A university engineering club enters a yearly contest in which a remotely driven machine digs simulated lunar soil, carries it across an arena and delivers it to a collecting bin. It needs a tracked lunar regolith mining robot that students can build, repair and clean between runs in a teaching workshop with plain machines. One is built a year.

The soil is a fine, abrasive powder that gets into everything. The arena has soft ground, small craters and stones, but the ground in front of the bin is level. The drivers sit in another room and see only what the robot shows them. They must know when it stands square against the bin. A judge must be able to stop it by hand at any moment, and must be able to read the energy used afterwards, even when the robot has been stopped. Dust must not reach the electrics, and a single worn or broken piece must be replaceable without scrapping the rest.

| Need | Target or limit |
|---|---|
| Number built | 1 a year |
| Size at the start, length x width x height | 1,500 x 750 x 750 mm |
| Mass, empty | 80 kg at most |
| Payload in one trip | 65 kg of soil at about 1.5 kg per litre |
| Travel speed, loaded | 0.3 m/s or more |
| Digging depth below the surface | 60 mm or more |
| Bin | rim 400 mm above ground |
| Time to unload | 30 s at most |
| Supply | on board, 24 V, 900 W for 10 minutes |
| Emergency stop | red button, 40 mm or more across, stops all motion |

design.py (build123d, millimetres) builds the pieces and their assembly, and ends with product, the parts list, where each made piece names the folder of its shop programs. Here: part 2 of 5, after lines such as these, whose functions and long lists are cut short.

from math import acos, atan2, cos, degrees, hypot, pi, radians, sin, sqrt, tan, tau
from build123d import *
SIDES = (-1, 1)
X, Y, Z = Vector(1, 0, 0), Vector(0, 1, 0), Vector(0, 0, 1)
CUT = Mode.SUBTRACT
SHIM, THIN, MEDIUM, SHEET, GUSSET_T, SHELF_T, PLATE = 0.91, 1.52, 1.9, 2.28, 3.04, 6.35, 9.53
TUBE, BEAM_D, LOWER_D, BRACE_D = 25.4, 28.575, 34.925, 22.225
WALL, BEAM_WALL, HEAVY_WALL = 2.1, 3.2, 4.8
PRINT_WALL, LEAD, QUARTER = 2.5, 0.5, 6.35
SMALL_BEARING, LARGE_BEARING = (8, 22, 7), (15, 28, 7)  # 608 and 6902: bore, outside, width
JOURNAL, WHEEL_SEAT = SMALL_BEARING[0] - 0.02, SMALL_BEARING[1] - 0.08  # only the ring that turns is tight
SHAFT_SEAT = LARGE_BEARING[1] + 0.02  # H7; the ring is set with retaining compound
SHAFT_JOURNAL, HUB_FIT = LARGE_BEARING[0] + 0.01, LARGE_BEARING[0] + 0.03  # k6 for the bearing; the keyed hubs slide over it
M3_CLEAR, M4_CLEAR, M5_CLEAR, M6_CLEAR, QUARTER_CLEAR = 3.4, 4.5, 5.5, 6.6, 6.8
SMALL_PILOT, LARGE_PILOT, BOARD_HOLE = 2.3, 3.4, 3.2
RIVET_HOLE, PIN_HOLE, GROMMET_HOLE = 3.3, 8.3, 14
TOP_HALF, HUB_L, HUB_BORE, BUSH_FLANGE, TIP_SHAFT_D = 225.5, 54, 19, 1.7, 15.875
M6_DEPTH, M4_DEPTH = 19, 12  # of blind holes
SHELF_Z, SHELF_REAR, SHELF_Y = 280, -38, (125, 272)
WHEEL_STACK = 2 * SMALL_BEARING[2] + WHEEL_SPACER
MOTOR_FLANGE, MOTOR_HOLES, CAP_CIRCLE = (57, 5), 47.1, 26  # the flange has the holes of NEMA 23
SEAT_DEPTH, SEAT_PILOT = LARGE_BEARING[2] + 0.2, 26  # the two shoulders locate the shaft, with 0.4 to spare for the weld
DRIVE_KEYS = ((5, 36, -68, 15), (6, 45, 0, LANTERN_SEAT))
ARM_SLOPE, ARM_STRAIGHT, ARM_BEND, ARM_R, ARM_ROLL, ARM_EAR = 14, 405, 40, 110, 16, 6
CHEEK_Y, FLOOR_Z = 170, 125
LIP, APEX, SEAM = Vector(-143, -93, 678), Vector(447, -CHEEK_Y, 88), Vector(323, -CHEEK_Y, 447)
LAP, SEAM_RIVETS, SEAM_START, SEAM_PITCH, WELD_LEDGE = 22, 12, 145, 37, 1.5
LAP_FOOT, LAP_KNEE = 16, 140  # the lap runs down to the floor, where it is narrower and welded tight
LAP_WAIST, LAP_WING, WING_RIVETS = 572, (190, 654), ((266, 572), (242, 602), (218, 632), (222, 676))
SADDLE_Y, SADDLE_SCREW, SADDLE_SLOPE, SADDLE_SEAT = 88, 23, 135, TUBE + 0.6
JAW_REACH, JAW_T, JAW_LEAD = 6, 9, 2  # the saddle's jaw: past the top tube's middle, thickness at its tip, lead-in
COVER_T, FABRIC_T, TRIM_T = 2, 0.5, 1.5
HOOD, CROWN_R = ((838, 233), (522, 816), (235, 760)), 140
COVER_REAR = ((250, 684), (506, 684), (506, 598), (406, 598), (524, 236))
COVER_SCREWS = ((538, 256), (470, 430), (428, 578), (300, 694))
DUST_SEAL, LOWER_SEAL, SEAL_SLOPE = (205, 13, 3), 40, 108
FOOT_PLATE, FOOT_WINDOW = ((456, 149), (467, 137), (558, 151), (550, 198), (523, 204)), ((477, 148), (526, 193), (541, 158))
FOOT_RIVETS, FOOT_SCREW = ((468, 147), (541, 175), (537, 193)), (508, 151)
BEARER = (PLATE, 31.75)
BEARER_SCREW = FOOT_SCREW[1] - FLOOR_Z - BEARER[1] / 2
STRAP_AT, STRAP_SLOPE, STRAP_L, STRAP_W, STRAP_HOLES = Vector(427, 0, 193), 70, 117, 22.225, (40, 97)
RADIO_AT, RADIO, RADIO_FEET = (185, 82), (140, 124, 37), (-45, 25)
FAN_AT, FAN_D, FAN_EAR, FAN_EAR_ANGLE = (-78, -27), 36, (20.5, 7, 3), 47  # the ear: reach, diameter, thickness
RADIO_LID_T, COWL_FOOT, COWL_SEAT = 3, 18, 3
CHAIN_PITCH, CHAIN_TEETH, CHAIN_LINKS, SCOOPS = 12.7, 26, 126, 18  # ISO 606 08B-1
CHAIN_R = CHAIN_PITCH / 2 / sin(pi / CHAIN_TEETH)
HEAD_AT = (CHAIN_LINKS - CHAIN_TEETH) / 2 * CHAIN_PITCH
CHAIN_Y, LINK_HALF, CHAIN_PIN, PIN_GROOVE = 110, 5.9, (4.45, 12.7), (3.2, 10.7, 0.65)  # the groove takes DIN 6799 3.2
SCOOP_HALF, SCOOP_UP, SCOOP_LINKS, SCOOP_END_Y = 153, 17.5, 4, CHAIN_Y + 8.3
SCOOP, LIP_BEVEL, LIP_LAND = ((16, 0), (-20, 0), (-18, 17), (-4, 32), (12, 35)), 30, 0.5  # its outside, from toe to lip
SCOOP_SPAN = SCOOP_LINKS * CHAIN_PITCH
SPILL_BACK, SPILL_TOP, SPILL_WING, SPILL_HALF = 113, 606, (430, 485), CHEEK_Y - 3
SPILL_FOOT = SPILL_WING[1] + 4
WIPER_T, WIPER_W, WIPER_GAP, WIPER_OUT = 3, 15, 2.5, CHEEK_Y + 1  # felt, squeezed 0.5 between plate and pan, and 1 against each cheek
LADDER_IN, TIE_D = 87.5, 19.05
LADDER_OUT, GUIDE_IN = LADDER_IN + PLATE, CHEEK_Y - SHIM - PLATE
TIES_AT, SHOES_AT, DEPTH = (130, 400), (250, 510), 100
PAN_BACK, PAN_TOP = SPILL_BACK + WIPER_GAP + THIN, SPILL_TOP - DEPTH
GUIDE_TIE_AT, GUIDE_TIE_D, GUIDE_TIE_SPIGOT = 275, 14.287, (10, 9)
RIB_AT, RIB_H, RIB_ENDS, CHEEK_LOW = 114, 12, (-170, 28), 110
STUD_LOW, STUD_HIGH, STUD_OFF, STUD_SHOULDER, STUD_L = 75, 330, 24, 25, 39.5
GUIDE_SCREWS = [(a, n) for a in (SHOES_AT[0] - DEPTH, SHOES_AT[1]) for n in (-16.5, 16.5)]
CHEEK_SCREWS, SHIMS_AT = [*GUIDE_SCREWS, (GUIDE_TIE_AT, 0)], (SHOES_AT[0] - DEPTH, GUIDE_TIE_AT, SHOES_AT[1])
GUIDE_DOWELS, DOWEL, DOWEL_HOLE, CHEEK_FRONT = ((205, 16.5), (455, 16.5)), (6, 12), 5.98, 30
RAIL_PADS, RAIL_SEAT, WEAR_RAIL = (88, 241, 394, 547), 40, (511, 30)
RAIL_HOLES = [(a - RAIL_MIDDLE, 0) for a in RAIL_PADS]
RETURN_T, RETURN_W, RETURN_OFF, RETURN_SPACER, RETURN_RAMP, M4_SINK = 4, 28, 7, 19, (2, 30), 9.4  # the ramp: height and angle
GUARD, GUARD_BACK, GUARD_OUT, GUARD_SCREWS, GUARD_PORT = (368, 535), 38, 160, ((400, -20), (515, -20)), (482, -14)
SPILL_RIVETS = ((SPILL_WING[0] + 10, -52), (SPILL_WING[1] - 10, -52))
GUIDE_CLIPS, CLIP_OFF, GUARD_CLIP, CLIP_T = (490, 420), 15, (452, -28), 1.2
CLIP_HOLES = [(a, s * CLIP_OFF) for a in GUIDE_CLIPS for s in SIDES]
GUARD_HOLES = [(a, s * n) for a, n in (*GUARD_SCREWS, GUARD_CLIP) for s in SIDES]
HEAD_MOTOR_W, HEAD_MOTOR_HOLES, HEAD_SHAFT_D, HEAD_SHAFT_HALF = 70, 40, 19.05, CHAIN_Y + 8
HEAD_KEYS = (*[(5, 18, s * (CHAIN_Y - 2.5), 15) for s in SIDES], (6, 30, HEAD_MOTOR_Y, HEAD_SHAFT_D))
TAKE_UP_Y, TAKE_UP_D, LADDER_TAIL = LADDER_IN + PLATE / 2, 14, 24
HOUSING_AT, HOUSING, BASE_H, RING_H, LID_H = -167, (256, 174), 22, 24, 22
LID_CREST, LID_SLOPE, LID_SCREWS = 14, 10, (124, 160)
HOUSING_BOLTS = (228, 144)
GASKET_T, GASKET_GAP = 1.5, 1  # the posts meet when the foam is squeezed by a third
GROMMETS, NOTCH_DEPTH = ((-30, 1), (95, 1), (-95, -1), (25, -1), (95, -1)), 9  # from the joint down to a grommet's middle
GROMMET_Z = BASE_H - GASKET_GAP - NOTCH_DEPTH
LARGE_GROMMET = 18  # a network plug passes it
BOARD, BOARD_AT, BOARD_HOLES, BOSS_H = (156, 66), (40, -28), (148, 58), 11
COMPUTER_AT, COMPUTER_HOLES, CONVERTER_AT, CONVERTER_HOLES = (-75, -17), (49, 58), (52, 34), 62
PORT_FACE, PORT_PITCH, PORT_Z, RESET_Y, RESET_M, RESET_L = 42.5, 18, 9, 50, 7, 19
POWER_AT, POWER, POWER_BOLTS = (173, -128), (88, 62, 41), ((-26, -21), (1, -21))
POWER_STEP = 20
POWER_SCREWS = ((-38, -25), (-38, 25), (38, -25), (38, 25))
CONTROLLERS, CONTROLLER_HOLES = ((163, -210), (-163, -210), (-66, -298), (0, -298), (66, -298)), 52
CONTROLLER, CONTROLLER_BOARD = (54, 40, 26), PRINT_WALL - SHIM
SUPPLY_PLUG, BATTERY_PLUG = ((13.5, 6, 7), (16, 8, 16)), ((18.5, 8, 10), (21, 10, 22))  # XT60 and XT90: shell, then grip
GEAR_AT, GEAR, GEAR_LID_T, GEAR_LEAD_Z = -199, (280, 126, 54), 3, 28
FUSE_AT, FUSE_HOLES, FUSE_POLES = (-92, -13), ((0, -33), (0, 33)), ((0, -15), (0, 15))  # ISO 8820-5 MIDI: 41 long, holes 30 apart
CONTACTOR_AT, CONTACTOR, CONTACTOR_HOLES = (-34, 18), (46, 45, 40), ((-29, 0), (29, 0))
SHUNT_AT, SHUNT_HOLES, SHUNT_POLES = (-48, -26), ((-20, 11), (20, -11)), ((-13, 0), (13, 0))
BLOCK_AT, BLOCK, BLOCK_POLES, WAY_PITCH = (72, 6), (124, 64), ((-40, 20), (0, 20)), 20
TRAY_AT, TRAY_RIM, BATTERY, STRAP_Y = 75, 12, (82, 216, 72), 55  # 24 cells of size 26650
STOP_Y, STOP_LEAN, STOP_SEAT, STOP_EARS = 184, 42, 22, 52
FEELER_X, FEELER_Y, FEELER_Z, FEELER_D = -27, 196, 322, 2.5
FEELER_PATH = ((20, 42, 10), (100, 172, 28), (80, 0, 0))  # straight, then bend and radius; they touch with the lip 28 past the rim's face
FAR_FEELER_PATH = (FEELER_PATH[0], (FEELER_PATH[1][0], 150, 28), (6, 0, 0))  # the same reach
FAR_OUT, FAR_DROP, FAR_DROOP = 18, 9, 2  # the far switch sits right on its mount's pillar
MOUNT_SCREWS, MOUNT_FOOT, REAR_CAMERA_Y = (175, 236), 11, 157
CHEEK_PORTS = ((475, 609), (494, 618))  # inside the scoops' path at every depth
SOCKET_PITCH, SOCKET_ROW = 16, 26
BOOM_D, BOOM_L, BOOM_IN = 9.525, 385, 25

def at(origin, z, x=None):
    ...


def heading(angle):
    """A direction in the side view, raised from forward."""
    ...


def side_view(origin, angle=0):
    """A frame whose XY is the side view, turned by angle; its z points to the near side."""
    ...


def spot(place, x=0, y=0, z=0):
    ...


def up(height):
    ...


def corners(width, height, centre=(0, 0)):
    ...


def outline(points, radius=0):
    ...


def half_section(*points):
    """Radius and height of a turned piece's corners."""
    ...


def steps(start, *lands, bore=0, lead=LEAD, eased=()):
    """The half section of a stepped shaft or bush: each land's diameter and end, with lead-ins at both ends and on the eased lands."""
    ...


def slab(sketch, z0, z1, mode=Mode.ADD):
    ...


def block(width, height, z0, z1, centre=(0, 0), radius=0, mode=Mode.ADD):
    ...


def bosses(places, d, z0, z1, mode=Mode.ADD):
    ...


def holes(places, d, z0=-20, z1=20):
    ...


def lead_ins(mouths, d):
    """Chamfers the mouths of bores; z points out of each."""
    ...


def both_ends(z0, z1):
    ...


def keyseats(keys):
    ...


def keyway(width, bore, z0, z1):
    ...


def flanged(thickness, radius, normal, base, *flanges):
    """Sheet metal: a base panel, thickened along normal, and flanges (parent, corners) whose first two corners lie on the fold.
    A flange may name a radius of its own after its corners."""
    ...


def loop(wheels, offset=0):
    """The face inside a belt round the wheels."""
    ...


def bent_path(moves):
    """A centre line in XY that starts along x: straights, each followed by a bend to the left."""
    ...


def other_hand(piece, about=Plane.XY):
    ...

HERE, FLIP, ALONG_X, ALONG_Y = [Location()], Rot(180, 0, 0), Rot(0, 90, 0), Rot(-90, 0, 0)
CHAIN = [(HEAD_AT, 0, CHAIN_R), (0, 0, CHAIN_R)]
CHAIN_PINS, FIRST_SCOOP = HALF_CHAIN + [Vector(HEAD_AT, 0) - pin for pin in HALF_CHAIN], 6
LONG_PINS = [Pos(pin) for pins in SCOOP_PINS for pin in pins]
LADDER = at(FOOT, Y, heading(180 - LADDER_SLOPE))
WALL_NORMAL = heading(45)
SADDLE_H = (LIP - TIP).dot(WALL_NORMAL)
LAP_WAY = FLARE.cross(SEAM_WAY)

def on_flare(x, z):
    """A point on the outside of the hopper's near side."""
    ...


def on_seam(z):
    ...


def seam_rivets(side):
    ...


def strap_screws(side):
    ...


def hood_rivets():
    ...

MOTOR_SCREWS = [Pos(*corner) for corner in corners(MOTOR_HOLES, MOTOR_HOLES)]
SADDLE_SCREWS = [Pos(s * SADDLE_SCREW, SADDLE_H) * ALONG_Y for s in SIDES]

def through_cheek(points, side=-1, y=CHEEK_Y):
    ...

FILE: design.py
def make_cheek(ports):
    low, high, start, r = on_seam(FLOOR_Z - 4), on_seam(708), on_seam(FLOOR_Z + 0.2), DOWEL[0] / 2 + 0.1
    front = [spot(LADDER, a, n, -CHEEK_Y)
             for a, n in ((CHEEK_LOW, 6 - PAN_BACK), (CHEEK_LOW, CHEEK_FRONT), (547, CHEEK_FRONT), (577, 44), (633, 44))]
    with BuildPart() as part:
        flanged(SHEET, SHEET, -Y, [low, (593, -CHEEK_Y, low.Z), *front, high],
                (0, [start, high, high + LAP_WAY * LAP, on_flare(*LAP_WING), *[on_seam(z) + LAP_WAY * LAP for z in (LAP_WAIST, LAP_KNEE)],
                     on_flare(start.X - LAP_FOOT, start.Z)]))
        # Flared notches, in which the ladder hangs until its screws are in
        with BuildSketch(Plane(LADDER)), Locations(*GUIDE_DOWELS):
            Circle(r)
            Polygon((-r, 0), (r, 0), (r, 7), (r + 4, 14), (-r - 4, 14), (-r, 7), align=None)
        extrude(amount=-200, mode=CUT)
        holes(seam_rivets(-1) + through_cheek(FOOT_RIVETS), RIVET_HOLE, -6, 6)
        holes(strap_screws(-1) + through_cheek([FOOT_SCREW]), M5_CLEAR)
        holes([LADDER * Pos(a, n, -CHEEK_Y) for a, n in CHEEK_SCREWS], M5_CLEAR)
        holes(through_cheek(COVER_SCREWS), 5.4)  # M4 clinch nuts
        holes(through_cheek(ports), GROMMET_HOLE)
    return part.part


def make_near_cheek():
    return make_cheek(CHEEK_PORTS)


def make_far_cheek():
    return other_hand(make_cheek(CHEEK_PORTS[1:]), Plane.XZ)


def make_cheek_rib():
    """Stands on edge inside the cheek, under the guide's lower end"""
    rear, front = RIB_ENDS
    with BuildPart() as part:
        slab(outline([(rear, 0), (front, 0), (front, 5), (front - 25, RIB_H), (rear + 25, RIB_H), (rear, 5)]), 0, QUARTER)
    return part.part


def make_wiper(length):
    with BuildPart() as part:
        block(length, WIPER_W, 0, WIPER_T)
    return part.part


def make_pan_wiper():
    """Along the pan's top edge, between the side wipers; the spill plate slides on it."""
    return make_wiper(2 * (WIPER_OUT - WIPER_W))


def make_side_wiper():
    """On each edge of the spill plate; it slides on the cheek and the pan."""
    return make_wiper(SPILL_TOP - SPILL_FOOT)


def make_foot_plate():
    """Carries an end of the floor bearer, and spreads its load into the thin cheek."""
    with BuildPart() as part:
        slab(outline(FOOT_PLATE, 5), 0, QUARTER)
        with BuildSketch() as window:
            add(outline(FOOT_WINDOW))
            with Locations(FOOT_SCREW, FOOT_RIVETS[1]):
                Circle(8, mode=CUT)
            fillet(window.vertices(), 2.5)
        extrude(amount=QUARTER, dir=Z, mode=CUT)
        holes(FOOT_RIVETS, RIVET_HOLE)
        holes([FOOT_SCREW], M5_CLEAR)
    return part.part


def make_floor_bearer():
    """Stands on edge across the pan's floor, which is stitch-welded to it, and hangs in the two foot plates"""
    with BuildPart() as part:
        block(*BEARER, -CHEEK_Y, CHEEK_Y)
        holes([Pos(0, BEARER_SCREW) * end for end in both_ends(-CHEEK_Y, CHEEK_Y)], 5, -M6_DEPTH, 0)  # M5
    return part.part


def make_cheek_strap():
    """A rubbing bar, 1.2 inside the frame's rail: its ramp centres the cradle as it comes down, and it takes the side thrust of digging."""
    with BuildPart() as part:
        extrude(Plane.XZ * outline([(0, 0), (STRAP_L, 0), (STRAP_L, STRAP_W), (STRAP_W, STRAP_W)]), STRAP_W / 2, both=True)
        holes([(a, 0) for a in STRAP_HOLES], 5, 0, STRAP_W)  # M5
    return part.part


def make_hopper_saddle():
    """Digging lifts the hopper's rear, so a jaw reaches under the top tube. The fork opens rearward, in line with the arms"""
    mouth = Rot(0, 0, SADDLE_SLOPE - 180 - ARM_SLOPE)
    jaw = [spot(mouth, JAW_REACH, y) for y in (-SADDLE_SEAT / 2 - JAW_T, 0)]
    with BuildPart() as part:
        slab(outline([(-32, 3), *jaw, (0, 3), (32, 3), (32, SADDLE_H), (-32, SADDLE_H)], 3), -9.5, 9.5)
        with BuildSketch(), Locations(mouth * Pos(TUBE / 2, 0)):
            SlotCenterToCenter(TUBE, SADDLE_SEAT)
        extrude(amount=TUBE, both=True, mode=CUT)
        fillet(part.edges().filter_by(Axis.Z).sort_by_distance(spot(mouth, JAW_REACH, -SADDLE_SEAT / 2))[0], JAW_LEAD)
        holes(SADDLE_SCREWS, 5, -13, 0)  # M5
    return part.part


def make_lip():
    edge, half = Vector(LIP.X, 0, LIP.Z), Y * 82
    low, rear = edge - heading(135) * 14, edge - X * 25
    with BuildPart() as part:
        flanged(1.5, 3, -WALL_NORMAL, [low - half, edge - half, edge + half, low + half],
                (0, [edge - half, edge + half, rear + half, rear - half]))
    return part.part


# The cloth hangs in slanting folds that open toward the hem: where each starts above the rim, then its foot, crest and foot at the hem
SKIRT_FOLDS = ((24, (32, -28, 0), (44, -32, 6), (51, -31, 0)), (47, (58, -32, 0), (72, -37, 7), (80, -34, 0)),
               (74, (87, -34, 0), (100, -35, 6), (108, -31, 0)), (106, (116, -29, 0), (130, -28, 5), (138, -24, 0)),
               (148, (152, -21, 0), (167, -21, 4), (176, -19, 0)), (192, (196, -21, 0), (214, -27, 5), (226, -31, 0)),
               (226, (238, -39, 0), (256, -52, 7), (268, -57, 0)))
SKIRT_ENDS, FOLD_RISE, FOLD_R = ((14, -33, 0), (276, -59, 0)), 14, 2.5
SKIRT_CORNER = Pos(SKIRT_ENDS[0][0], 0) * Rot(0, 17, 0)  # beyond the rim's end it droops outward
CORNER_TAPE = (14, 45, 0.3)
NEAR_TAPE, FAR_TAPE = SKIRT_CORNER * Pos(-16, -6) * Rot(0, 0, -17), SKIRT_CORNER * Pos(-15, -9) * Rot(0, 0, -25)
FAR_HEM, FAR_HEM_SLOPE = (46, 66), 12  # the far cloth hangs lower: at its rear end and at most
SKIRT_INSIDE, SKIRT_FLARE, SKIRT_OVERHANG = 15, 32, 16
SKIRT_FLAP = up(-THIN / 2) * Rot(-SKIRT_FLARE, 0, 0) * up(THIN / 2)


def skirt(tape, hem):
    """Between its folds, tabs go over the hopper's rim and are glued inside."""
    creases = [(SKIRT_ENDS[0][0], SKIRT_ENDS[0]), *[(x, p) for x, *feet in SKIRT_FOLDS for p in feet], (SKIRT_ENDS[1][0], SKIRT_ENDS[1])]
    creases = [(Vector(start, FOLD_RISE), Vector(x, hem(x, y), z)) for start, (x, y, z) in creases]
    lines = [(a + (b - a) * ((FOLD_RISE - FABRIC_T) / (FOLD_RISE - b.Y)), b) for a, b in creases]
    panels = [[*a, *b[::-1]] for a, b in zip(lines, lines[1:])]
    ridge, inside = THIN / 2 / tan(radians(SKIRT_FLARE / 2)), -Y.rotate(Axis.X, SKIRT_FLARE) * SKIRT_INSIDE
    roots = [(k, Vector(panels[k][0].X + 2, ridge), Vector(panels[k][3].X - 2, ridge)) for k in range(0, len(panels), 3)]
    width, length, _ = CORNER_TAPE
    corner = [*lines[0], spot(SKIRT_CORNER, -7, hem(7, -39)), spot(tape, width + 1, -length), spot(tape, 0, -length), spot(tape),
              spot(SKIRT_CORNER, -8, -1)]
    with BuildPart() as part:
        flanged(FABRIC_T, FOLD_R, Z, panels[0], *enumerate(panels[1:]), (0, corner),
                *[(k, [a, b, b + inside, a + inside], THIN / 2) for k, a, b in roots])
    return part.part


def make_near_skirt():
    return skirt(NEAR_TAPE, lambda x, y: y)


def make_far_skirt():
    return other_hand(skirt(FAR_TAPE, lambda x, y: -min(FAR_HEM[0] + x * tan(radians(FAR_HEM_SLOPE)), FAR_HEM[1])))


def cover_outline():
    with BuildSketch(mode=Mode.PRIVATE) as side:
        Polygon(*HOOD, *COVER_REAR, align=None)
        fillet(side.vertices().sort_by(Axis.Y)[:-1], 6)
        fillet(side.vertices().sort_by(Axis.Y)[-1], CROWN_R)
    return side.sketch


def make_cover_side():
    with BuildPart() as part:
        slab(cover_outline(), 0, COVER_T)
        holes(COVER_SCREWS, 5)
        holes(hood_rivets(), RIVET_HOLE)
        holes([(p.X, p.Z) for p in (spot(LADDER, a, n) for a, n in CHEEK_SCREWS)], 11)
    return part.part


def make_hood():
    half = CHEEK_Y + SHEET
    line = [Vector(x, 0, z) for x, z in HOOD]
    panels = [[a - Y * half, a + Y * half, b + Y * half, b - Y * half] for a, b in zip(line, line[1:])]
    edges, crown = [], CROWN_R * tan(radians((line[1] - line[0]).get_angle(line[2] - line[1]) / 2)) + 12
    for k, late, short in ((0, 12, crown), (1, crown, 50)):
        way = (line[k + 1] - line[k]).normalized()
        a, b, inward = line[k] + way * late, line[k + 1] - way * short, way.cross(Y) * 22
        edges += [(k, [p + Y * s * half for p in (a, b, b + inward, a + inward)]) for s in SIDES]
    with BuildPart() as part:
        flanged(COVER_T, COVER_T, (line[1] - line[0]).cross(Y), panels[0], (0, panels[1], CROWN_R - COVER_T), *edges)
        holes([place for s in SIDES for place in through_cheek(hood_rivets(), s)], RIVET_HOLE)
    return part.part


def make_hood_trim():
    with BuildPart() as part:
        with BuildSketch():
            side = cover_outline()
            add(side)
            add(offset(side, -5, mode=Mode.PRIVATE), mode=CUT)
            add(outline([(246, 750), (600, 750), (600, 810), (246, 810)]), mode=Mode.INTERSECT)
        extrude(amount=TRIM_T)
    return part.part


def make_dust_seal(length=DUST_SEAL[0]):
    with BuildPart() as part:
        block(length, DUST_SEAL[1], 0, DUST_SEAL[2], radius=1)
    return part.part


def make_lower_seal():
    return make_dust_seal(LOWER_SEAL)


ANTENNAS = [at((-RADIO[0] / 2, -50.5, 31), -X, Y), at((RADIO[0] / 2, -50, 28), X, Y), at((RADIO[0] / 2, 50, 28), X, Y)]
RADIO_LEAD, RADIO_JACK = [at((-RADIO[0] / 2, y, z), -X, Y) for y, z in ((5, 18), (48, 15))]
ROUTER_HOLES = corners(96, 76)
ANTENNA_NUT = (9.5, 2.5)
FAN_EARS = [Rot(0, 0, s * FAN_EAR_ANGLE) * Pos(FAN_EAR[0], 0) for s in SIDES]
FAN_SCREWS, FAN_Z = [Pos(*FAN_AT) * ear for ear in FAN_EARS], RADIO[2] + RADIO_LID_T + COWL_SEAT


def make_radio_box():
    width, height, depth = RADIO
    with BuildPart() as part:
        block(width, height, 0, depth, radius=6)
        block(width - 2 * PRINT_WALL, height - 2 * PRINT_WALL, PRINT_WALL, depth, radius=4, mode=CUT)
        block(10, 20, COWL_FOOT + PRINT_WALL, depth - 2, (-width / 2, FAN_AT[1]), mode=CUT)  # air inlet
        bosses(FAN_SCREWS, 7.5, depth - 14, depth)
        for x in RADIO_FEET:
            block(16, 22, 10, 24.5, (x, -height / 2 - 1))
        holes([Pos(0, -RADIO_AT[1], 20) * ALONG_X], TUBE, -80, 80)
        holes([Pos(x, -RADIO_AT[1], 20) * ALONG_Y for x in RADIO_FEET], LARGE_PILOT, 0, 28)
        bosses(HERE, 9, PRINT_WALL, depth)
        bosses(ROUTER_HOLES, 7, PRINT_WALL, BOSS_H)
        holes(ROUTER_HOLES, SMALL_PILOT, 2, BOSS_H)
        holes(HERE + FAN_SCREWS, SMALL_PILOT, depth - 10, depth)
        holes(ANTENNAS, QUARTER_CLEAR, -4, 1)
        holes([RADIO_LEAD], LARGE_GROMMET, -4, 1)
        holes([RADIO_JACK], 8.3, -4, 1)
        holes([Pos(-RADIO[0] / 2, y, 15) * ALONG_X for y in (20, 30)], 2.5, -1, 4)
        holes([(x, -52) for x in (30, 40, 50)], 5, -1, 4)  # air outlets
    return part.part


def make_radio_lid():
    with BuildPart() as part:
        block(*RADIO[:2], 0, RADIO_LID_T, radius=6)
        chamfer(part.edges().group_by(Axis.Z)[-1], 0.8)
        block(RADIO[0] - 12, 3, 2, 6, (0, RADIO[1] / 2 - 1.5), 1)  # a lip along the top edge
        holes(HERE + FAN_SCREWS, M3_CLEAR)
    return part.part


def make_fan_cowl():
    """A cup under the fan, hooked over the lid's edge; it turns the air into the box's rear wall."""
    low, wall = COWL_FOOT - FAN_Z, -RADIO[0] / 2 - FAN_AT[0]
    with BuildPart() as part:
        bosses(HERE, FAN_D, low, 0)
        fillet(part.edges().sort_by(Axis.Z)[0], 2)
        bosses(FAN_EARS, FAN_EAR[1], -COWL_SEAT, 0)
        holes(HERE, FAN_D - 4, low + PRINT_WALL, 0)
        block(FAN_D, 2 * FAN_D, low, -COWL_SEAT, (wall + FAN_D / 2, 0), mode=CUT)
        holes(FAN_EARS, M3_CLEAR)
    return part.part


# ---------------------------------------------------------------- ladder

RAIL_SCREWS = [at((a, s * RAIL_SEAT, -PLATE / 2), Y * s) for s in SIDES for a in RAIL_PADS]


def make_ladder_plate():
    """Alike at both edges, so one piece serves both sides."""
    end = HEAD_AT + 32
    with BuildPart() as part:
        with BuildSketch() as bar:
            with Locations(((end - LADDER_TAIL) / 2, 0)):
                RectangleRounded(end + LADDER_TAIL, 68, 12)
            with Locations(*[(a, 0) for a in RAIL_PADS]):
                Polygon((14, -34), (14, 34), (8, RAIL_SEAT), (-8, RAIL_SEAT), (-14, 34), (-14, -34), (-8, -RAIL_SEAT), (8, -RAIL_SEAT))
            fillet(bar.vertices().filter_by_position(Axis.X, 0, HEAD_AT), 6)
        extrude(amount=-PLATE)
        for start, stop in ((146, 234), (416, 494), (528, 606)):
            slab(outline([(start, -24), (stop - 14, -24), (start, 22)], 6), -PLATE, 0, CUT)
            slab(outline([(stop, 24), (start + 14, 24), (stop, -22)], 6), -PLATE, 0, CUT)
        with BuildSketch():
            SlotCenterToCenter(14, TAKE_UP_D + 0.2)  # the foot axle's take-up
            with Locations((GUIDE_TIE_AT + DEPTH / 2, 0)):
                RectangleRounded(DEPTH + 22, 30, 10)  # the guide tie passes through
        extrude(amount=-PLATE, mode=CUT)
        holes([up(-PLATE / 2) * ALONG_X], M5_CLEAR, -LADDER_TAIL, 0)
        holes([(HEAD_AT, 0)], 24)
        holes([(HEAD_AT, 0)], SHAFT_SEAT, -LARGE_BEARING[2])  # 6902 seat
        lead_ins([(HEAD_AT, 0)], SHAFT_SEAT)
        holes(corners(HEAD_MOTOR_HOLES, HEAD_MOTOR_HOLES, (HEAD_AT, 0)), M5_CLEAR)
        holes([(a, 0) for a in TIES_AT + SHOES_AT], M6_CLEAR)
        holes([(STUD_LOW, s * STUD_OFF) for s in SIDES], 6)  # M6
        holes(GUARD_HOLES, 4)  # M4
        holes(RAIL_SCREWS, 4, -M4_DEPTH, 0)  # M4
    return part.part


def make_wear_rail():
    """Carries the loaded strand over the depth actuator."""
    with BuildPart() as part:
        block(*WEAR_RAIL, 0, QUARTER, (0, (WEAR_RAIL[1] - PLATE) / 2), 3)
        holes(RAIL_HOLES, M4_CLEAR)
    return part.part


def make_return_rail():
    """The slack strand's inner link plates slide on it, so that the scoops stay 5 clear of the spill plate however the chain wears."""
    height, angle = RETURN_RAMP
    with BuildPart() as part:
        block(WEAR_RAIL[0], RETURN_W, -RETURN_T, 0, (0, RETURN_OFF))
        for s in SIDES:
            split(bisect_by=Plane((s * WEAR_RAIL[0] / 2, 0, -height), z_dir=heading(90 - s * angle)), keep=Keep.BOTTOM)
        with Locations(*RAIL_HOLES), Locations(up(-RETURN_T) * FLIP):
            CounterSinkHole(M4_CLEAR / 2, M4_SINK / 2, counter_sink_angle=90)
    return part.part


def make_guard(leads):
    """Carries the spill plate round the returning scoops; the near one also keeps the motor's leads off the chain."""
    (a, b), (c, d), n = GUARD, SPILL_WING, -GUARD_BACK
    inner, outer = -LADDER_OUT, -GUARD_OUT
    with BuildPart() as part:
        flanged(MEDIUM, MEDIUM, Y, [(a, n, inner), (b, n, inner), (b, n, outer), (a, n, outer)],
                (0, [(a, n, inner), (b, n, inner), (b, -12, inner), (500, -12, inner), (494, -2, inner), (470, -2, inner),
                     (464, -12, inner), (a, -12, inner)]),
                (0, [(c, n, outer), (d, n, outer), (d, n - 22, outer), (c, n - 22, outer)]))
        holes([(*p, inner) for p in GUARD_SCREWS + (GUARD_CLIP,) * leads], M4_CLEAR, -3, 1)
        holes([(*p, outer) for p in SPILL_RIVETS], RIVET_HOLE, -3, 1)
        if leads:
            holes([(*GUARD_PORT, inner)], GROMMET_HOLE, -3, 1)
    return part.part


def make_near_guard():
    return make_guard(True)


def make_far_guard():
    return other_hand(make_guard(False))


WING_Y = GUARD_OUT + MEDIUM + THIN


def make_spill_plate():
    (a, b), n, front = SPILL_WING, -SPILL_BACK, -GUARD_BACK - 5
    neck, half = WING_Y - 2 * THIN, SPILL_HALF
    with BuildPart() as part:
        flanged(THIN, THIN, Y, [(a, n, -WING_Y), (b, n, -WING_Y), (b, n, WING_Y), (a, n, WING_Y)],
                *[(0, [(a, n, y), (b, n, y), (b, front, y), (a, front, y)]) for y in (-WING_Y, WING_Y)])
        side = [(b, neck), (SPILL_FOOT, neck), (SPILL_FOOT, half), (SPILL_TOP, half)]
        extrude(Plane.XZ.offset(SPILL_BACK) * outline([(x, -y) for x, y in side] + side[::-1]), THIN, dir=Y)
        holes(SPILL_RIVETS, RIVET_HOLE, -half, half)
    return part.part


def make_ladder_tie():
    with BuildPart() as part:
        revolve(steps(-LADDER_IN, (TIE_D, LADDER_IN)), Axis.Z)
        holes([up(LADDER_IN), FLIP * up(LADDER_IN)], 6, -M6_DEPTH, 0)  # M6
    return part.part


def make_guide_tie():
    """Its shoulders hold the guides apart, and a screw through each cheek draws them onto it."""
    d, end = GUIDE_TIE_SPIGOT[0], GUIDE_IN + GUIDE_TIE_SPIGOT[1]
    with BuildPart() as part:
        revolve(steps(-end, (d, -GUIDE_IN), (GUIDE_TIE_D, GUIDE_IN), (d, end)), Axis.Z)
        holes(both_ends(-end, end), 5, -M6_DEPTH, 0)  # M5
    return part.part


POST_SHOULDER = GUIDE_IN - LADDER_OUT - 3.4


def make_guide_post():
    with BuildPart() as part:
        revolve(steps(0, (18, POST_SHOULDER), (10.04, POST_SHOULDER + 11)), Axis.Z)
        holes(HERE, 6, 0, M6_DEPTH)  # M6
    return part.part


def make_guide_shoe():
    with BuildPart() as part:
        revolve(steps(0, (19.5, 3), (15.7, 11.5), bore=10), Axis.Z)
    return part.part


def make_depth_guide():
    with BuildPart() as part:
        with BuildSketch() as bar:
            with Locations((STUD_HIGH, 0)):
                Rectangle(410, 48)
            with Locations((STUD_HIGH, STUD_OFF)):
                Rectangle(30, 28)
            fillet(bar.vertices(), 6)
            with Locations(*[(a - DEPTH / 2, 0) for a in SHOES_AT]):
                SlotCenterToCenter(DEPTH + 4, 16, mode=CUT)  # the actuators' end switches trip first
            with Locations((STUD_HIGH + 10, -2)):
                SlotOverall(90, 22, mode=CUT)
        extrude(amount=PLATE)
        chamfer([edge for face in part.faces().filter_by(Plane.XY) for edge in face.outer_wire().edges()], LEAD)
        holes(GUIDE_DOWELS, DOWEL_HOLE)
        holes([(GUIDE_TIE_AT, 0)], GUIDE_TIE_SPIGOT[0] + 0.2)
        holes(CLIP_HOLES, 4)  # M4
        holes(GUIDE_SCREWS, 5)  # M5
        holes([(STUD_HIGH, STUD_OFF)], 6)  # M6
    return part.part


def make_guide_shim():
    """Slid in once the ladder hangs between the cheeks; its gauge is picked to fill the gap."""
    with BuildPart() as part:
        block(24, CHEEK_FRONT + 24, 0, SHIM, (0, CHEEK_FRONT / 2 - 12), 3)
        block(M5_CLEAR, 50, 0, SHIM, (0, -5.5), 2, CUT)
    return part.part


def make_actuator_stud():
    with BuildPart() as part:
        revolve(steps(0, (18, STUD_SHOULDER), (9.9, STUD_L), bore=6.2, lead=0.3), Axis.Z)
    return part.part


def make_head_shaft():
    shoulder = LADDER_OUT - LARGE_BEARING[2]
    with BuildPart() as part:
        revolve(steps(-HEAD_SHAFT_HALF, (SHAFT_JOURNAL, -shoulder), (HEAD_SHAFT_D, shoulder), (SHAFT_JOURNAL, HEAD_SHAFT_HALF), eased=[1]),
                Axis.Z)
        holes([up(HEAD_SHAFT_HALF), FLIP * up(HEAD_SHAFT_HALF)], 6, -M6_DEPTH, 0)  # M6
        keyseats(HEAD_KEYS)
    return part.part


FOOT_SEAT, FOOT_SEAL, FOOT_THREAD = CHAIN_Y - SMALL_BEARING[2], 4, 12


def make_foot_axle():
    land, seat = LADDER_OUT + 0.4, FOOT_SEAT + WHEEL_STACK - 1
    end = seat + FOOT_THREAD
    with BuildPart() as part:
        revolve(steps(-end, (8, -seat), (JOURNAL, -FOOT_SEAT), (12, -land), (TAKE_UP_D, -LADDER_IN), (TIP_SHAFT_D, LADDER_IN),
                      (TAKE_UP_D, land), (12, FOOT_SEAT), (JOURNAL, seat), (8, end), lead=0.7, eased=[2, 3, 5, 6]), Axis.Z)
        holes([up(s * TAKE_UP_Y) * ALONG_X for s in SIDES], 5)  # M5
    return part.part

def chain_teeth():
    with BuildSketch(mode=Mode.PRIVATE) as gaps, PolarLocations(CHAIN_R, CHAIN_TEETH, start_angle=-90):
        Circle(4.5)
        Polygon((-1.5, -4.2), (5, -6.6), (5, 6.6), (-1.5, 4.2), align=None)
    extrude(gaps.sketch, 5, both=True, mode=CUT)


ROLLER_D = 8.5
FOOT_HUB, FOOT_TREAD, FOOT_RIM, FOOT_FLANGE = (32, -12.3), (round(2 * CHAIN_R - ROLLER_D, 1), 7), 88, (124, 15.5, 21.5)
FOOT_RECESS, FOOT_DRAIN_D, FOOT_DRAINS = (78, 15.5), 4, [Rot(0, 0, 10 + 60 * k) * Pos(34, 0) for k in range(6)]


def make_foot_wheel():
    """The chain rolls on a plain tread, which has no teeth for sand to pack; the flange keeps the trench's wall off chain and clips.
    It runs on two 608 bearings between lip seals"""
    (hub, back), (tread, width), (flange, inner, face) = FOOT_HUB, FOOT_TREAD, FOOT_FLANGE
    with BuildPart() as part:
        revolve(steps(-width / 2, (tread, width / 2), (FOOT_RIM, inner), (flange, face)), Axis.Z)
        holes(HERE, FOOT_RECESS[0], back, FOOT_RECESS[1])
        bosses(HERE, hub, back, face)
        holes(HERE, 15)
        holes(HERE, WHEEL_SEAT, -SMALL_BEARING[2] - FOOT_SEAL, face)  # 608 seat
        lead_ins([up(face)], WHEEL_SEAT)
        holes(FOOT_DRAINS, FOOT_DRAIN_D, 0, face)
    return part.part


SCOOP_FOLDS = [Vector(x, 0, z) for x, z in SCOOP]
LIP_RISE = (SCOOP_FOLDS[-1] - SCOOP_FOLDS[-2]).get_angle(X)


def bent_scoop():
    half = Y * SCOOP_HALF
    back, *walls = [[a - half, a + half, b + half, b - half] for a, b in zip(SCOOP_FOLDS, SCOOP_FOLDS[1:])]
    with BuildPart(mode=Mode.PRIVATE) as part:
        flanged(MEDIUM, MEDIUM, Z, back, *enumerate(walls))
    return part.part


def make_scoop():
    """The motor's current limit holds a stone's push on the lip to 230 N: about 90 MPa at the heel, half of what the sheet bears."""
    length = MEDIUM / tan(radians(LIP_BEVEL))
    with BuildPart() as part:
        add(bent_scoop())
        bevel = outline([(0, -LIP_LAND), (-length, -LIP_LAND - MEDIUM), (0, -LIP_LAND - MEDIUM)])
        extrude(side_view(SCOOP_FOLDS[-1], LIP_RISE) * bevel, SCOOP_HALF, both=True, mode=CUT)
    return part.part


def scoop_inside(toe):
    with BuildSketch(mode=Mode.PRIVATE) as inside:
        Polygon(*SCOOP[:0:-1], (toe, 0), align=None)
        offset(amount=-MEDIUM)
        fillet(inside.vertices().sort_by(Axis.X)[:3], MEDIUM)
    return inside.sketch


def make_scoop_side():
    with BuildPart() as part:
        slab(scoop_inside(SCOOP[0][0]), 0, THIN)
    return part.part


def make_scoop_end():
    """Welded into the scoop, it braces the lip and hangs on two chain pins four links apart, which hold the cutting angle with 120 N each.
    The rear pin has a slot, as the two draw closer on the wheels."""
    (toe, _), (heel, _) = SCOOP[:2]
    half, low, waist = SCOOP_SPAN / 2, -SCOOP_UP - 6, 4 - SCOOP_UP
    closer = SCOOP_SPAN - 2 * CHAIN_R * sin(SCOOP_LINKS * pi / CHAIN_TEETH)
    with BuildPart() as part:
        with BuildSketch() as end:
            add(scoop_inside(half))
            nose = end.vertices().sort_by(Axis.X)[-1].X
            Polygon((-half - 6, low), (half + 6, low), (half + 6, waist), (nose, MEDIUM), (toe, MEDIUM), (toe, 0), (heel, 0),
                    (-half - 6, waist), align=None)
            with Locations((closer / 2, -SCOOP_UP - CHAIN_R * cos(SCOOP_LINKS * pi / CHAIN_TEETH))):
                Circle(FOOT_RIM / 2 + 1, mode=CUT)
            fillet(end.vertices().filter_by_position(Axis.Y, low - 1, -1), 5)
            with Locations((toe + 0.2, MEDIUM)):
                Rectangle(60, MEDIUM + 0.2, align=(Align.MAX, Align.MAX), mode=CUT)
            with Locations((closer / 2 - half, -SCOOP_UP)):
                SlotCenterToCenter(closer + 1.5, CHAIN_PIN[0] + 0.25, mode=CUT)
        extrude(amount=SHEET)
        holes([(half, -SCOOP_UP)], CHAIN_PIN[0] + 0.25)
    return part.part


def make_chain():
    (d, length), (root, start, width) = CHAIN_PIN, PIN_GROOVE
    with BuildPart() as part:
        for s in SIDES:
            slab(loop(CHAIN, LINK_HALF) - loop(CHAIN, -LINK_HALF), s * 5.15 - 1.25, s * 5.15 + 1.25)
        bosses(CHAIN_PINS, ROLLER_D, -5, 5)
        pin = revolve(steps(0, (d, start), (root, start + width), (d, length)), Axis.Z, mode=Mode.PRIVATE)
        with Locations(*LONG_PINS):
            add(pin)
    return part.part


def make_head_sprocket():
    inner, outer = LADDER_OUT - CHAIN_Y, HEAD_SHAFT_HALF + 0.5 - CHAIN_Y
    with BuildPart() as part:
        revolve(steps(inner, (19, inner + 1), (32, -3.5), (2 * CHAIN_R + 7, 3.5), (32, outer), bore=HUB_FIT, lead=0.3), Axis.Z)
        chain_teeth()
        keyway(5, 15, inner, outer)
    return part.part


def make_ladder_motor():
    half = HEAD_MOTOR_W / 2
    with BuildPart() as part:
        block(60, 60, -half, half, radius=8)
        bosses([ALONG_X], 52, -170, -30)
        holes(HERE, 30, 2 - half, half - 2)
        holes(HERE, 27, -half, half)
        holes(corners(HEAD_MOTOR_HOLES, HEAD_MOTOR_HOLES), 5, -half, 12 - half)
    return part.part


def make_ladder_motor_output():
    half = HEAD_MOTOR_W / 2 - 2.2
    with BuildPart() as part:
        revolve(steps(-half, (29.8, half), bore=HEAD_SHAFT_D + 0.1), Axis.Z)
        keyway(6, HEAD_SHAFT_D, -half, half)
    return part.part


def make_depth_actuator():
    with BuildPart() as part:
        bosses(HERE, 20, -6, 6)
        block(16, 16, -6, 6, (-8, 0))
        bosses([ALONG_X], 28, -232, -14)
        holes([ALONG_X], 14.2, -233, -90)
        holes(HERE, 10)
    return part.part


def make_depth_rod():
    with BuildPart() as part:
        bosses(HERE, 18, -6, 6)
        block(14, 8, -5, 5, (7, 0))
        bosses([ALONG_X], 14, 12, 160)
        holes(HERE, 10)
    return part.part


# ---------------------------------------------------------------- drives

def make_track_motor():
    side, thick = MOTOR_FLANGE
    with BuildPart() as part:
        revolve(steps(-167, (57, -160), (56, -88), (58, -82), (56, 0), (SEAT_PILOT - 0.04, 2.4)), Axis.Z)
        block(side, side, -thick, 0, radius=5)
        holes(HERE, 24, -41, 3)
        holes(MOTOR_SCREWS, M4_CLEAR, -thick, 0)
    return part.part


def make_track_motor_output():
    width, _, _, bore = DRIVE_KEYS[0]
    with BuildPart() as part:
        revolve(steps(-40.5, (23.8, 1.5), bore=bore), Axis.Z)
        keyway(width, bore, -40.5, 1.5)
    return part.part


ACTUATOR, ACTUATOR_L, PLUG_COVER_AT, CAMERA_CLAMP_AT = (36, 24), 380, 80, 209


def make_tip_actuator():
    with BuildPart() as part:
        with BuildSketch(Plane.YZ.offset(14)):
            RectangleRounded(*ACTUATOR, 3)
        extrude(amount=ACTUATOR_L - 14)
        bosses(HERE, 20, -12, 12)
        block(16, 18, -12, 12, (8, 0))
        holes(HERE, 8.1)
        holes([ALONG_X], 16.2, 19, ACTUATOR_L)
        holes([Pos(PLUG_COVER_AT, 0) * ALONG_Y], 4, -19, -9.5)
    return part.part


def make_tip_motor():
    with BuildPart() as part:
        block(48, 58, -16, 16, (70, ACTUATOR[0] / 2 + 29), 6)
        fillet(part.edges().group_by(Axis.Z)[0] + part.edges().group_by(Axis.Z)[-1], 3)
    return part.part


def make_tip_rod():
    with BuildPart() as part:
        bosses(HERE, 18, -12, 12)
        bosses([ALONG_X], 16, -ACTUATOR_L, 0)
        holes(HERE, 8.1)
    return part.part


def make_plug_cover():
    """Keeps dust from the plug of the actuator's potentiometer."""
    with BuildPart() as part:
        with BuildSketch(Plane.XZ) as shape:
            Polygon((-25, 0), (22, 0), (28, 40), (-20, 40), align=None)
            fillet(shape.vertices().group_by(Axis.Y)[-1], 15)
        extrude(amount=12, both=True)
        block(36, 14, 0, 28, radius=3, mode=CUT)
        bosses(HERE, 15, 0, 30)
        holes(HERE, M4_CLEAR, 0, 40)
        holes(HERE, 8.5, 9, 41)
        holes([up(14) * ALONG_X], 8, -30, -10)
    return part.part


TONGUE_T, CAMERA_THREAD, CAMERA_STUD = 5, 9, 12.7
CLAMP_CHEEK, CLAMP_SHIELD = ((-19, -21), (28, -21), (28, 34), (20, 42), (8, 42), (-19, 1.5)), 15
CAMERA_ON_CLAMP, CLAMP_EAR = at((19, ACTUATOR[0] / 2, 27), -Y, X), (8, -28)
CAMERA_BOARD, CAMERA_BOARDS_AT, CAMERA_AXIS = 32, (-8, 11), (6, 19)


def make_camera_clamp():
    """A slit collar with a pointed cheek. The camera hangs under the cheek, whose slanted edge is turned down against falling sand."""
    (height, width), (point, heel) = ACTUATOR, [Vector(x, 0, z) for x, z in CLAMP_CHEEK[-2:]]
    top = height / 2 + TONGUE_T
    with BuildPart() as part:
        with BuildSketch(Plane.YZ):
            RectangleRounded(height + 8, width + 8, 4)
        extrude(amount=heel.X, both=True)
        with Locations(at(heel + Y * top, -Y, point - heel)):
            Box(60, 30, CLAMP_SHIELD, align=Align.MIN, mode=CUT)
            Box((point - heel).length, 2, CLAMP_SHIELD, align=Align.MIN)
        for corner, way in ((point, -Z), (heel, X)):
            split(bisect_by=Plane(corner, z_dir=way))
        with BuildSketch(Plane.YZ):
            RectangleRounded(height + 4, width + 4, 5)
        extrude(amount=heel.X, both=True)
        split(bisect_by=Plane((heel.X, -8, 0), z_dir=(1, 1, 0)))
        block(16, 18, -6, 6, (CLAMP_EAR[0], CLAMP_EAR[1] + 3), 5)
        extrude(Plane.XZ.offset(-top) * outline(CLAMP_CHEEK), TONGUE_T, dir=-Y)
        with BuildSketch(Plane.YZ):
            RectangleRounded(height + 0.2, width, 3)
            with Locations((-26, 0)):
                Rectangle(20, 1.5)
        extrude(amount=40, both=True, mode=CUT)
        holes([CLAMP_EAR], M4_CLEAR)
        holes([CAMERA_ON_CLAMP], QUARTER_CLEAR, -TONGUE_T, 0)
    return part.part


def make_camera():
    """Two open boards on four pillars, over a foot; it looks along -x."""
    (front, rear), (y, z) = CAMERA_BOARDS_AT, CAMERA_AXIS
    axis = at((0, y, z), X, Y)
    with BuildPart() as part:
        block(rear - front + 1.6, CAMERA_BOARD - 6, 0, z - CAMERA_BOARD / 2, ((front + rear + 1.6) / 2, y))
        bosses(HERE, 11, 0, CAMERA_THREAD + 1)
        for x, side, thickness in ((front, CAMERA_BOARD, 1.6), (rear, CAMERA_BOARD, 1.6), (front - 7, 17, 7), (rear - 6, 16, 6)):
            with BuildSketch(Plane(axis).offset(x)):
                RectangleRounded(side, side, 3)
            extrude(amount=thickness)
        bosses(spread(axis, corners(CAMERA_BOARD - 6, CAMERA_BOARD - 6)), 4.5, front - 2, rear + 3.6)
        bosses([axis], 12, front - 16, front)
        bosses([axis], 14, front - 22, front - 16)
        holes([axis], 10, front - 22, front - 20.5)
        holes(HERE, QUARTER, 0, CAMERA_THREAD)  # tripod thread, 1/4-20
    return part.part


def make_thumb_screw():
    with BuildPart() as part:
        block(13, 18, 0, 14, radius=3)
        chamfer(part.edges().group_by(Axis.Z)[-1], 1.5)
        bosses(HERE, QUARTER, -CAMERA_STUD, 0)
    return part.part


REAR_TONGUE, REAR_VISOR = (20, 45), (38, 3)
REAR_CAMERA = at((-17, 8, -27), Y, X)


def make_rear_camera_mount():
    """A round-ended tongue under the shelf, with a visor over the camera; a lip at the shelf's edge keeps it from turning."""
    (x, y, _), (width, height), (reach, thickness) = spot(REAR_CAMERA), REAR_TONGUE, REAR_VISOR
    with BuildPart() as part:
        with BuildSketch(Plane.XZ.offset(-y)) as tongue:
            with Locations((x, -height / 2)):
                Rectangle(width, height)
            fillet(tongue.vertices().group_by(Axis.Y)[0], 9)
        extrude(amount=TONGUE_T)
        block(width, reach, -thickness, 0, (x, y - TONGUE_T + reach / 2), 2)
        block(20, 13, -MOUNT_FOOT, 0, (-5, y - 6.5), 3)
        block(3, 13, 0, 3, (SHELF_REAR - FEELER_X - 1.7, y - 6.5))
        holes([REAR_CAMERA], QUARTER_CLEAR)
        holes(HERE, LARGE_PILOT, -MOUNT_FOOT, 0)
    return part.part


# ---------------------------------------------------------------- housings and sensors

LID_POSTS = corners(*LID_SCREWS)
GROMMET_AT = [at((x, s * HOUSING[1] / 2, GROMMET_Z), Y * s, X * -s) for x, s in GROMMETS]
BOARD_POSTS = corners(*BOARD_HOLES, BOARD_AT) + corners(*COMPUTER_HOLES, COMPUTER_AT) + corners(CONVERTER_HOLES, 0, CONVERTER_AT)[:2]
LID_FACET = Pos(0, LID_CREST, LID_H) * Rot(-LID_SLOPE, 0, 0)
WINDOWS = ((LID_FACET * Pos(0, 34), 46), (Pos(0, -36, LID_H), 70))
WINDOW_W = 226
HOUSING_ROOM = [size - 2 * PRINT_WALL for size in HOUSING]
RESET_AT = at((-HOUSING[0] / 2, RESET_Y, GROMMET_Z), -X, Y)
PORTS = [at((k * PORT_PITCH, PORT_FACE, PORT_Z), Y, X) for k in (-1, 0, 1)]


def notch(width):
    """A round-bottomed notch that is open to the joint; y points up."""
    r = width / 2
    with BuildSketch(mode=Mode.PRIVATE) as shape:
        with BuildLine():
            ThreePointArc((-r, 0), (0, -r), (r, 0))
            Polyline((r, 0), (r, NOTCH_DEPTH), (-r, NOTCH_DEPTH), (-r, 0))
        make_face()
    return shape.sketch


def cable_entries(ports):
    """The leads are laid in with their plugs on. A split grommet fills each notch to the rim, and the cover shuts it in."""
    for port in ports:
        extrude(port * notch(GROMMET_HOLE), 2 * PRINT_WALL, both=True, mode=CUT)


def make_housing_base():
    with BuildPart() as part:
        block(*HOUSING, 0, BASE_H - GASKET_GAP, radius=10)
        block(*HOUSING_ROOM, PRINT_WALL, BASE_H, radius=7.5, mode=CUT)
        bosses(LID_POSTS, 11, PRINT_WALL, BASE_H)
        holes(LID_POSTS, 5, BASE_H - 11, BASE_H)  # M4 heat-set inserts
        bosses(BOARD_POSTS, 7, PRINT_WALL, BOSS_H)
        holes(BOARD_POSTS, SMALL_PILOT, 2, BOSS_H)
        holes(corners(*HOUSING_BOLTS), M4_CLEAR)
        cable_entries(GROMMET_AT)
        holes([RESET_AT], RESET_M + 0.2, -4, 1)
    return part.part


def make_housing_ring():
    with BuildPart() as part:
        block(*HOUSING, 0, RING_H - GASKET_GAP, radius=10)
        block(*HOUSING_ROOM, 0, RING_H, radius=7.5, mode=CUT)
        bosses(LID_POSTS, 11, 0, RING_H)
        holes(LID_POSTS, M4_CLEAR, 0, RING_H)
    return part.part


def make_housing_gasket():
    with BuildPart() as part:
        block(*HOUSING, 0, GASKET_T, radius=10)
        block(*[size - 2 for size in HOUSING_ROOM], 0, GASKET_T, radius=6.5, mode=CUT)
        holes(LID_POSTS, 11)
    return part.part


LID_SEATS = (19, 19, 8, 8)


def make_housing_lid():
    with BuildPart(mode=Mode.PRIVATE) as room:
        block(*HOUSING_ROOM, 0, LID_H - PRINT_WALL, radius=7.5)
        split(bisect_by=Plane(LID_FACET).offset(-PRINT_WALL), keep=Keep.BOTTOM)
        holes(LID_POSTS, 11, 0, LID_H)
    with BuildPart() as part:
        block(*HOUSING, 0, LID_H, radius=10)
        split(bisect_by=Plane(LID_FACET), keep=Keep.BOTTOM)
        rim = [e for e in part.edges() if e.bounding_box().min.Z > 1 and (e.center() - spot(LID_FACET)).length > 1]
        fillet(rim, 2)
        add(room.part, mode=CUT)
        for place, height in WINDOWS:
            with BuildSketch(Plane(place)):
                RectangleRounded(WINDOW_W, height, 5)
            extrude(amount=4, both=True, mode=CUT)
        holes(LID_POSTS, M4_CLEAR, 0, LID_H)
        holes([(*post, seat) for post, seat in zip(LID_POSTS, LID_SEATS)], 7.8, 0, 10)
    return part.part


def make_window(height):
    with BuildPart() as part:
        block(WINDOW_W + 12, height + 6, 0, 1.5, radius=5)
    return part.part


def make_upper_window():
    return make_window(WINDOWS[0][1])


def make_lower_window():
    return make_window(WINDOWS[1][1])


def socket(k):
    """On the control board: nine along the lower edge, the others along the upper."""
    return (k % 9 - 4) * SOCKET_PITCH, SOCKET_ROW * SIDES[k // 9]


def make_control_board():
    with BuildPart() as part:
        block(*BOARD, 0, 1.6)
        holes(corners(*BOARD_HOLES), BOARD_HOLE)
    return part.part


def make_tilt_sensor():
    with BuildPart() as part:
        block(16, 12, 0, 3)
    return part.part


POWER_PORT = at((-10, POWER[1] / 2, POWER[2] - GASKET_GAP - NOTCH_DEPTH), Y, -X)


def make_power_box():
    """Holds the energy meter; its shallow end reaches over the upright."""
    width, height, depth = POWER
    with BuildPart() as part:
        block(width, height, 0, depth - GASKET_GAP, radius=7)
        block(54, height, 0, POWER_STEP, (width / 2, 0), mode=CUT)
        block(width - 5, height - 5, POWER_STEP + PRINT_WALL, depth, radius=4.5, mode=CUT)
        block(width - 32, height - 5, PRINT_WALL, depth, (-13.5, 0), 4.5, CUT)
        bosses(POWER_SCREWS[:2], 9, PRINT_WALL, depth)
        bosses(POWER_SCREWS[2:], 9, POWER_STEP + 1, depth)
        holes(POWER_SCREWS, SMALL_PILOT, depth - 10, depth)
        holes(POWER_BOLTS, M4_CLEAR, -1, 4)
        cable_entries([POWER_PORT])
    return part.part


def make_power_gasket():
    with BuildPart() as part:
        block(*POWER[:2], 0, GASKET_T, radius=7)
        block(POWER[0] - 7, POWER[1] - 7, 0, GASKET_T, radius=3.5, mode=CUT)
        holes(POWER_SCREWS, 9)
    return part.part


def make_power_lid():
    """Clear, so that a judge reads the meter with the box shut"""
    with BuildPart() as part:
        block(*POWER[:2], 0, 3, radius=7)
        holes(POWER_SCREWS, M3_CLEAR)
    return part.part


GEAR_POSTS = [(k * (GEAR[0] / 2 - 6), s * (GEAR[1] / 2 - 6)) for s in SIDES for k in (-1, 0, 1)]
GEAR_BOLTS = corners(*HOUSING_BOLTS, (0, HOUSING_AT - GEAR_AT))
BLOCK_HOLES, WAYS = corners(BLOCK[0] - 10, BLOCK[1] - 10), [k * WAY_PITCH for k in range(-2, 3)]
GEAR_BOSSES = [(x + a, y + b) for (x, y), group in ((FUSE_AT, FUSE_HOLES), (CONTACTOR_AT, CONTACTOR_HOLES), (SHUNT_AT, SHUNT_HOLES),
                                                    (BLOCK_AT, BLOCK_HOLES)) for a, b in group]
# Below: the battery's two leads and a pair for each controller. Above: the leads of coil and meter.
GEAR_PORTS = [at((x, s * GEAR[1] / 2, GEAR_LEAD_Z), Y * s, X * -s)
              for x, s in ((FUSE_AT[0], -1), (SHUNT_AT[0] + SHUNT_POLES[0][0], -1), *[(BLOCK_AT[0] + x, -1) for x in WAYS], (-112, 1))]


def make_switchgear_box():
    """Hangs on the housing's four bolts: the lower two come through its floor, the upper two through ribbed ears"""
    width, height, depth = GEAR
    with BuildPart() as part:
        block(width, height, 0, depth - GASKET_GAP, radius=7)
        for s, (x, y) in zip(SIDES, GEAR_BOLTS[2:]):
            block(24, y, 0, PRINT_WALL, (x, y / 2 + 8), 4)
            rib = Plane.YZ.offset(x + s * 10) * outline([(height / 2, PRINT_WALL), (y, PRINT_WALL), (height / 2, 18)])
            extrude(rib, PRINT_WALL / 2, both=True)
        block(width - 2 * PRINT_WALL, height - 2 * PRINT_WALL, PRINT_WALL, depth, radius=4.5, mode=CUT)
        bosses(GEAR_POSTS, 9, PRINT_WALL, depth)
        holes(GEAR_POSTS, SMALL_PILOT, depth - 10, depth)
        bosses(GEAR_BOSSES, 10, PRINT_WALL, BOSS_H)
        holes(GEAR_BOSSES, LARGE_PILOT, 1, BOSS_H)
        holes(GEAR_BOLTS, M4_CLEAR, 0, PRINT_WALL)
        holes(GEAR_PORTS, GROMMET_HOLE, -4, 1)  # the lugs and bare ends pass before the split grommets go in
    return part.part


def make_switchgear_gasket():
    with BuildPart() as part:
        block(*GEAR[:2], 0, GASKET_T, radius=7)
        block(GEAR[0] - 7, GEAR[1] - 7, 0, GASKET_T, radius=3.5, mode=CUT)
        holes(GEAR_POSTS, 9)
    return part.part


def make_switchgear_lid():
    """With the hopper tipped, the fuses are seen through it and reached from the front"""
    with BuildPart() as part:
        block(*GEAR[:2], 0, GEAR_LID_T, radius=7)
        holes(GEAR_POSTS, M3_CLEAR)
    return part.part


def make_controller_frame():
    """An open guard over a controller's bare board, on the same two screws; the motor's leads leave by its wide window."""
    x, y, top = CONTROLLER[0] / 2 + 1, CONTROLLER[1] / 2 + 0.3, CONTROLLER[2] + 2
    toe, low, flanges = CONTROLLER_HOLES / 2 + 5, CONTROLLER_BOARD, []
    for s in SIDES:
        flanges += [(0, [(-5, s * y, top), (5, s * y, top), (5, s * y, low), (-5, s * y, low)]),
                    (len(flanges) + 1, [(-5, s * y, low), (5, s * y, low), (5, s * toe, low), (-5, s * toe, low)]),
                    (0, [(s * x, 2 - y, top), (s * x, y - 2, top), (s * x, y - 2, 6), (s * x, 2 - y, 6)])]
    with BuildPart() as part:
        flanged(SHIM, SHIM, Z, [(-x, -y, top), (x, -y, top), (x, y, top), (-x, y, top)], *flanges)
        windows = [(48, 11, (0, 10.5)), (11, 18, (18.5, -7)), (7, 7.5, (6.5, -1.75)), (7, 7.5, (6.5, -12.25))]
        for width, length, centre in windows + [(3, 18, (-22.5 + 5.25 * k, -7)) for k in range(5)]:
            block(width, length, top, top + SHIM, centre, 1, CUT)
        with BuildSketch(Plane.YZ), Locations((0, top - 11.5)), GridLocations(17, 8.5, 2, 2):
            RectangleRounded(14, 6, 1)
        extrude(amount=x + SHIM, both=True, mode=CUT)
        holes([(0, s * CONTROLLER_HOLES / 2) for s in SIDES], M4_CLEAR)
    return part.part


def make_stop_saddle():
    with BuildPart() as part:
        block(STOP_EARS + 10, 24, STOP_SEAT - 8, STOP_SEAT, radius=4)
        block(22, 24, 8, STOP_SEAT - 8)
        holes([ALONG_Y], TUBE)
        holes(HERE, M5_CLEAR, 0, STOP_SEAT)
        holes(HERE, 10.5, 18.4, STOP_SEAT)
        holes(corners(STOP_EARS, 0)[:2], SMALL_PILOT, 0, STOP_SEAT)
    return part.part


SWITCH_W = 18
SWITCH_UP = FEELER_Z - SHELF_Z - SHELF_T
NEAR_WIRE, FAR_WIRE = [Pos(12, 0) * Rot(droop - 90, 0, 0) for droop in (0, FAR_DROOP)]
NEAR_PILLAR = [(18, 6), (41, 6), (41, 21), (28, 33), (38, 49), (0, 49), (0, 23), (18, 21)]
FAR_PILLAR = [(FAR_OUT, 6), (41, 6), (41, 21), (33, 40), (FAR_OUT, 40)]


def mount_body(pillar, mode=Mode.ADD):
    block(84, 20, 0, MOUNT_FOOT, radius=2, mode=mode)
    extrude(Plane.XZ * outline(pillar), 5, both=True, mode=mode)


def feeler_mount(pillar, out=0, drop=0):
    """In its own frame x points outboard from the middle of its foot."""
    with BuildPart() as part:
        mount_body(pillar)
        holes([(y - FEELER_Y - SWITCH_W / 2, 0) for y in MOUNT_SCREWS], LARGE_PILOT, 0, MOUNT_FOOT)
        holes([Pos(out, 0, SWITCH_UP - drop + s * 8) * ALONG_X for s in SIDES], SMALL_PILOT, 0, 10)
    return part.part


def make_feeler_mount():
    return feeler_mount(NEAR_PILLAR)


def make_far_feeler_mount():
    return feeler_mount(FAR_PILLAR, FAR_OUT, FAR_DROP)


# Behind the switch's middle: how far, then width, height, corner radius, and how far outboard and up
TAPE_HEAD = ((-9, 50, 39, 8, 10, 1), (4, 56, 46, 12, 10, 3), (22, 52, 48, 14, 10, 4), (27, 42, 40, 14, 12, 2), (40, 36, 33, 14, 15, 3),
             (55, 12, 10, 4.5, 17, -1))


def make_tape_head():
    """Soft foam tape, wound thick, keeps dust out of the far switch. Its frame is that of the mount."""
    switch = at((FAR_OUT - SWITCH_W / 2, 0, SWITCH_UP - FAR_DROP), -X, Y)
    wire = switch * FAR_WIRE * make_far_feeler()
    with BuildPart() as part:
        for back, width, height, radius, out, rise in TAPE_HEAD:
            with BuildSketch(Plane.XZ.offset(-back)), Locations((spot(switch).X + out, spot(switch).Z + rise)):
                RectangleRounded(width, height, radius)
        loft(ruled=True)
        mount_body(FAR_PILLAR, CUT)
        add(wire, mode=CUT)
        with Locations(switch):
            Box(26, 30, SWITCH_W, mode=CUT)
        holes([switch * ALONG_X], 15, 0, 23)
        holes(spread(switch, [(0, s * 8) for s in SIDES]), 6, 0, SWITCH_W / 2 + 2.6)
    return part.part


def make_feeler(path=FEELER_PATH):
    with BuildPart() as part:
        with BuildSketch(Plane.YZ):
            Circle(FEELER_D / 2)
        sweep(path=bent_path(path))
    return part.part


def make_far_feeler():
    return make_feeler(FAR_FEELER_PATH)


def make_boom_plug():
    with BuildPart() as part:
        revolve(steps(-BOOM_IN, (BEAM_D - 2 * WALL - 0.2, 0), (28, 6), bore=9.6), Axis.Z)
    return part.part


def make_boom():
    with BuildPart() as part:
        Cylinder(BOOM_D / 2, BOOM_L)
    return part.part


def make_boom_head():
    with BuildPart() as part:
        revolve(half_section((4.85, 0), (8, 0), (23, 48), (23, 88), (8.1, 88), (8.1, 52), (0, 52), (0, 25), (4.85, 25)), Axis.Z)
        holes([Pos(0, -5, 55) * Rot(25, 0, 0) * Rot(130, 0, 0)], 7, 0, 45)
        with BuildSketch(Plane.XZ.offset(7)), Locations((0, 27)):  # the opening for the switch's lead
            SlotOverall(32, 16, rotation=90)
        extrude(amount=20, mode=CUT)
    return part.part


def make_bump_disc():
    with BuildPart() as part:
        revolve(steps(0, (60, 10), lead=2), Axis.Z)
        holes(HERE, 8.2, 0, 6)
    return part.part


# ---------------------------------------------------------------- bought units

BATTERY_SOCKET, SUPPLY_SOCKET = at((0, -BATTERY[1] / 2, 55), -Y, X), at((-16, -28, 20), -Y, X)


def plug_socket(port, plug):
    (width, height, depth), _ = plug
    with Locations(port):
        Box(width, height - 0.05, 2 * depth, mode=CUT)  # the socket's springs press on the plug


def make_battery():
    with BuildPart() as part:
        block(*BATTERY[:2], 0, BATTERY[2])
        fillet(part.edges().filter_by(Axis.Y), 3)
        plug_socket(BATTERY_SOCKET, BATTERY_PLUG)
    return part.part


def make_battery_strap():
    x, low = BATTERY[0] / 2, 2 * SHEET
    hull = [(x, SHEET, low), (x + low - 0.5, TRAY_RIM, 0.5), (x - 3, BATTERY[2] - 3, 3)]
    hull += [(-a, b, r) for a, b, r in reversed(hull)]
    with BuildPart() as part:
        extrude(loop(hull, 1.5) - loop(hull), 10, both=True)
    return part.part
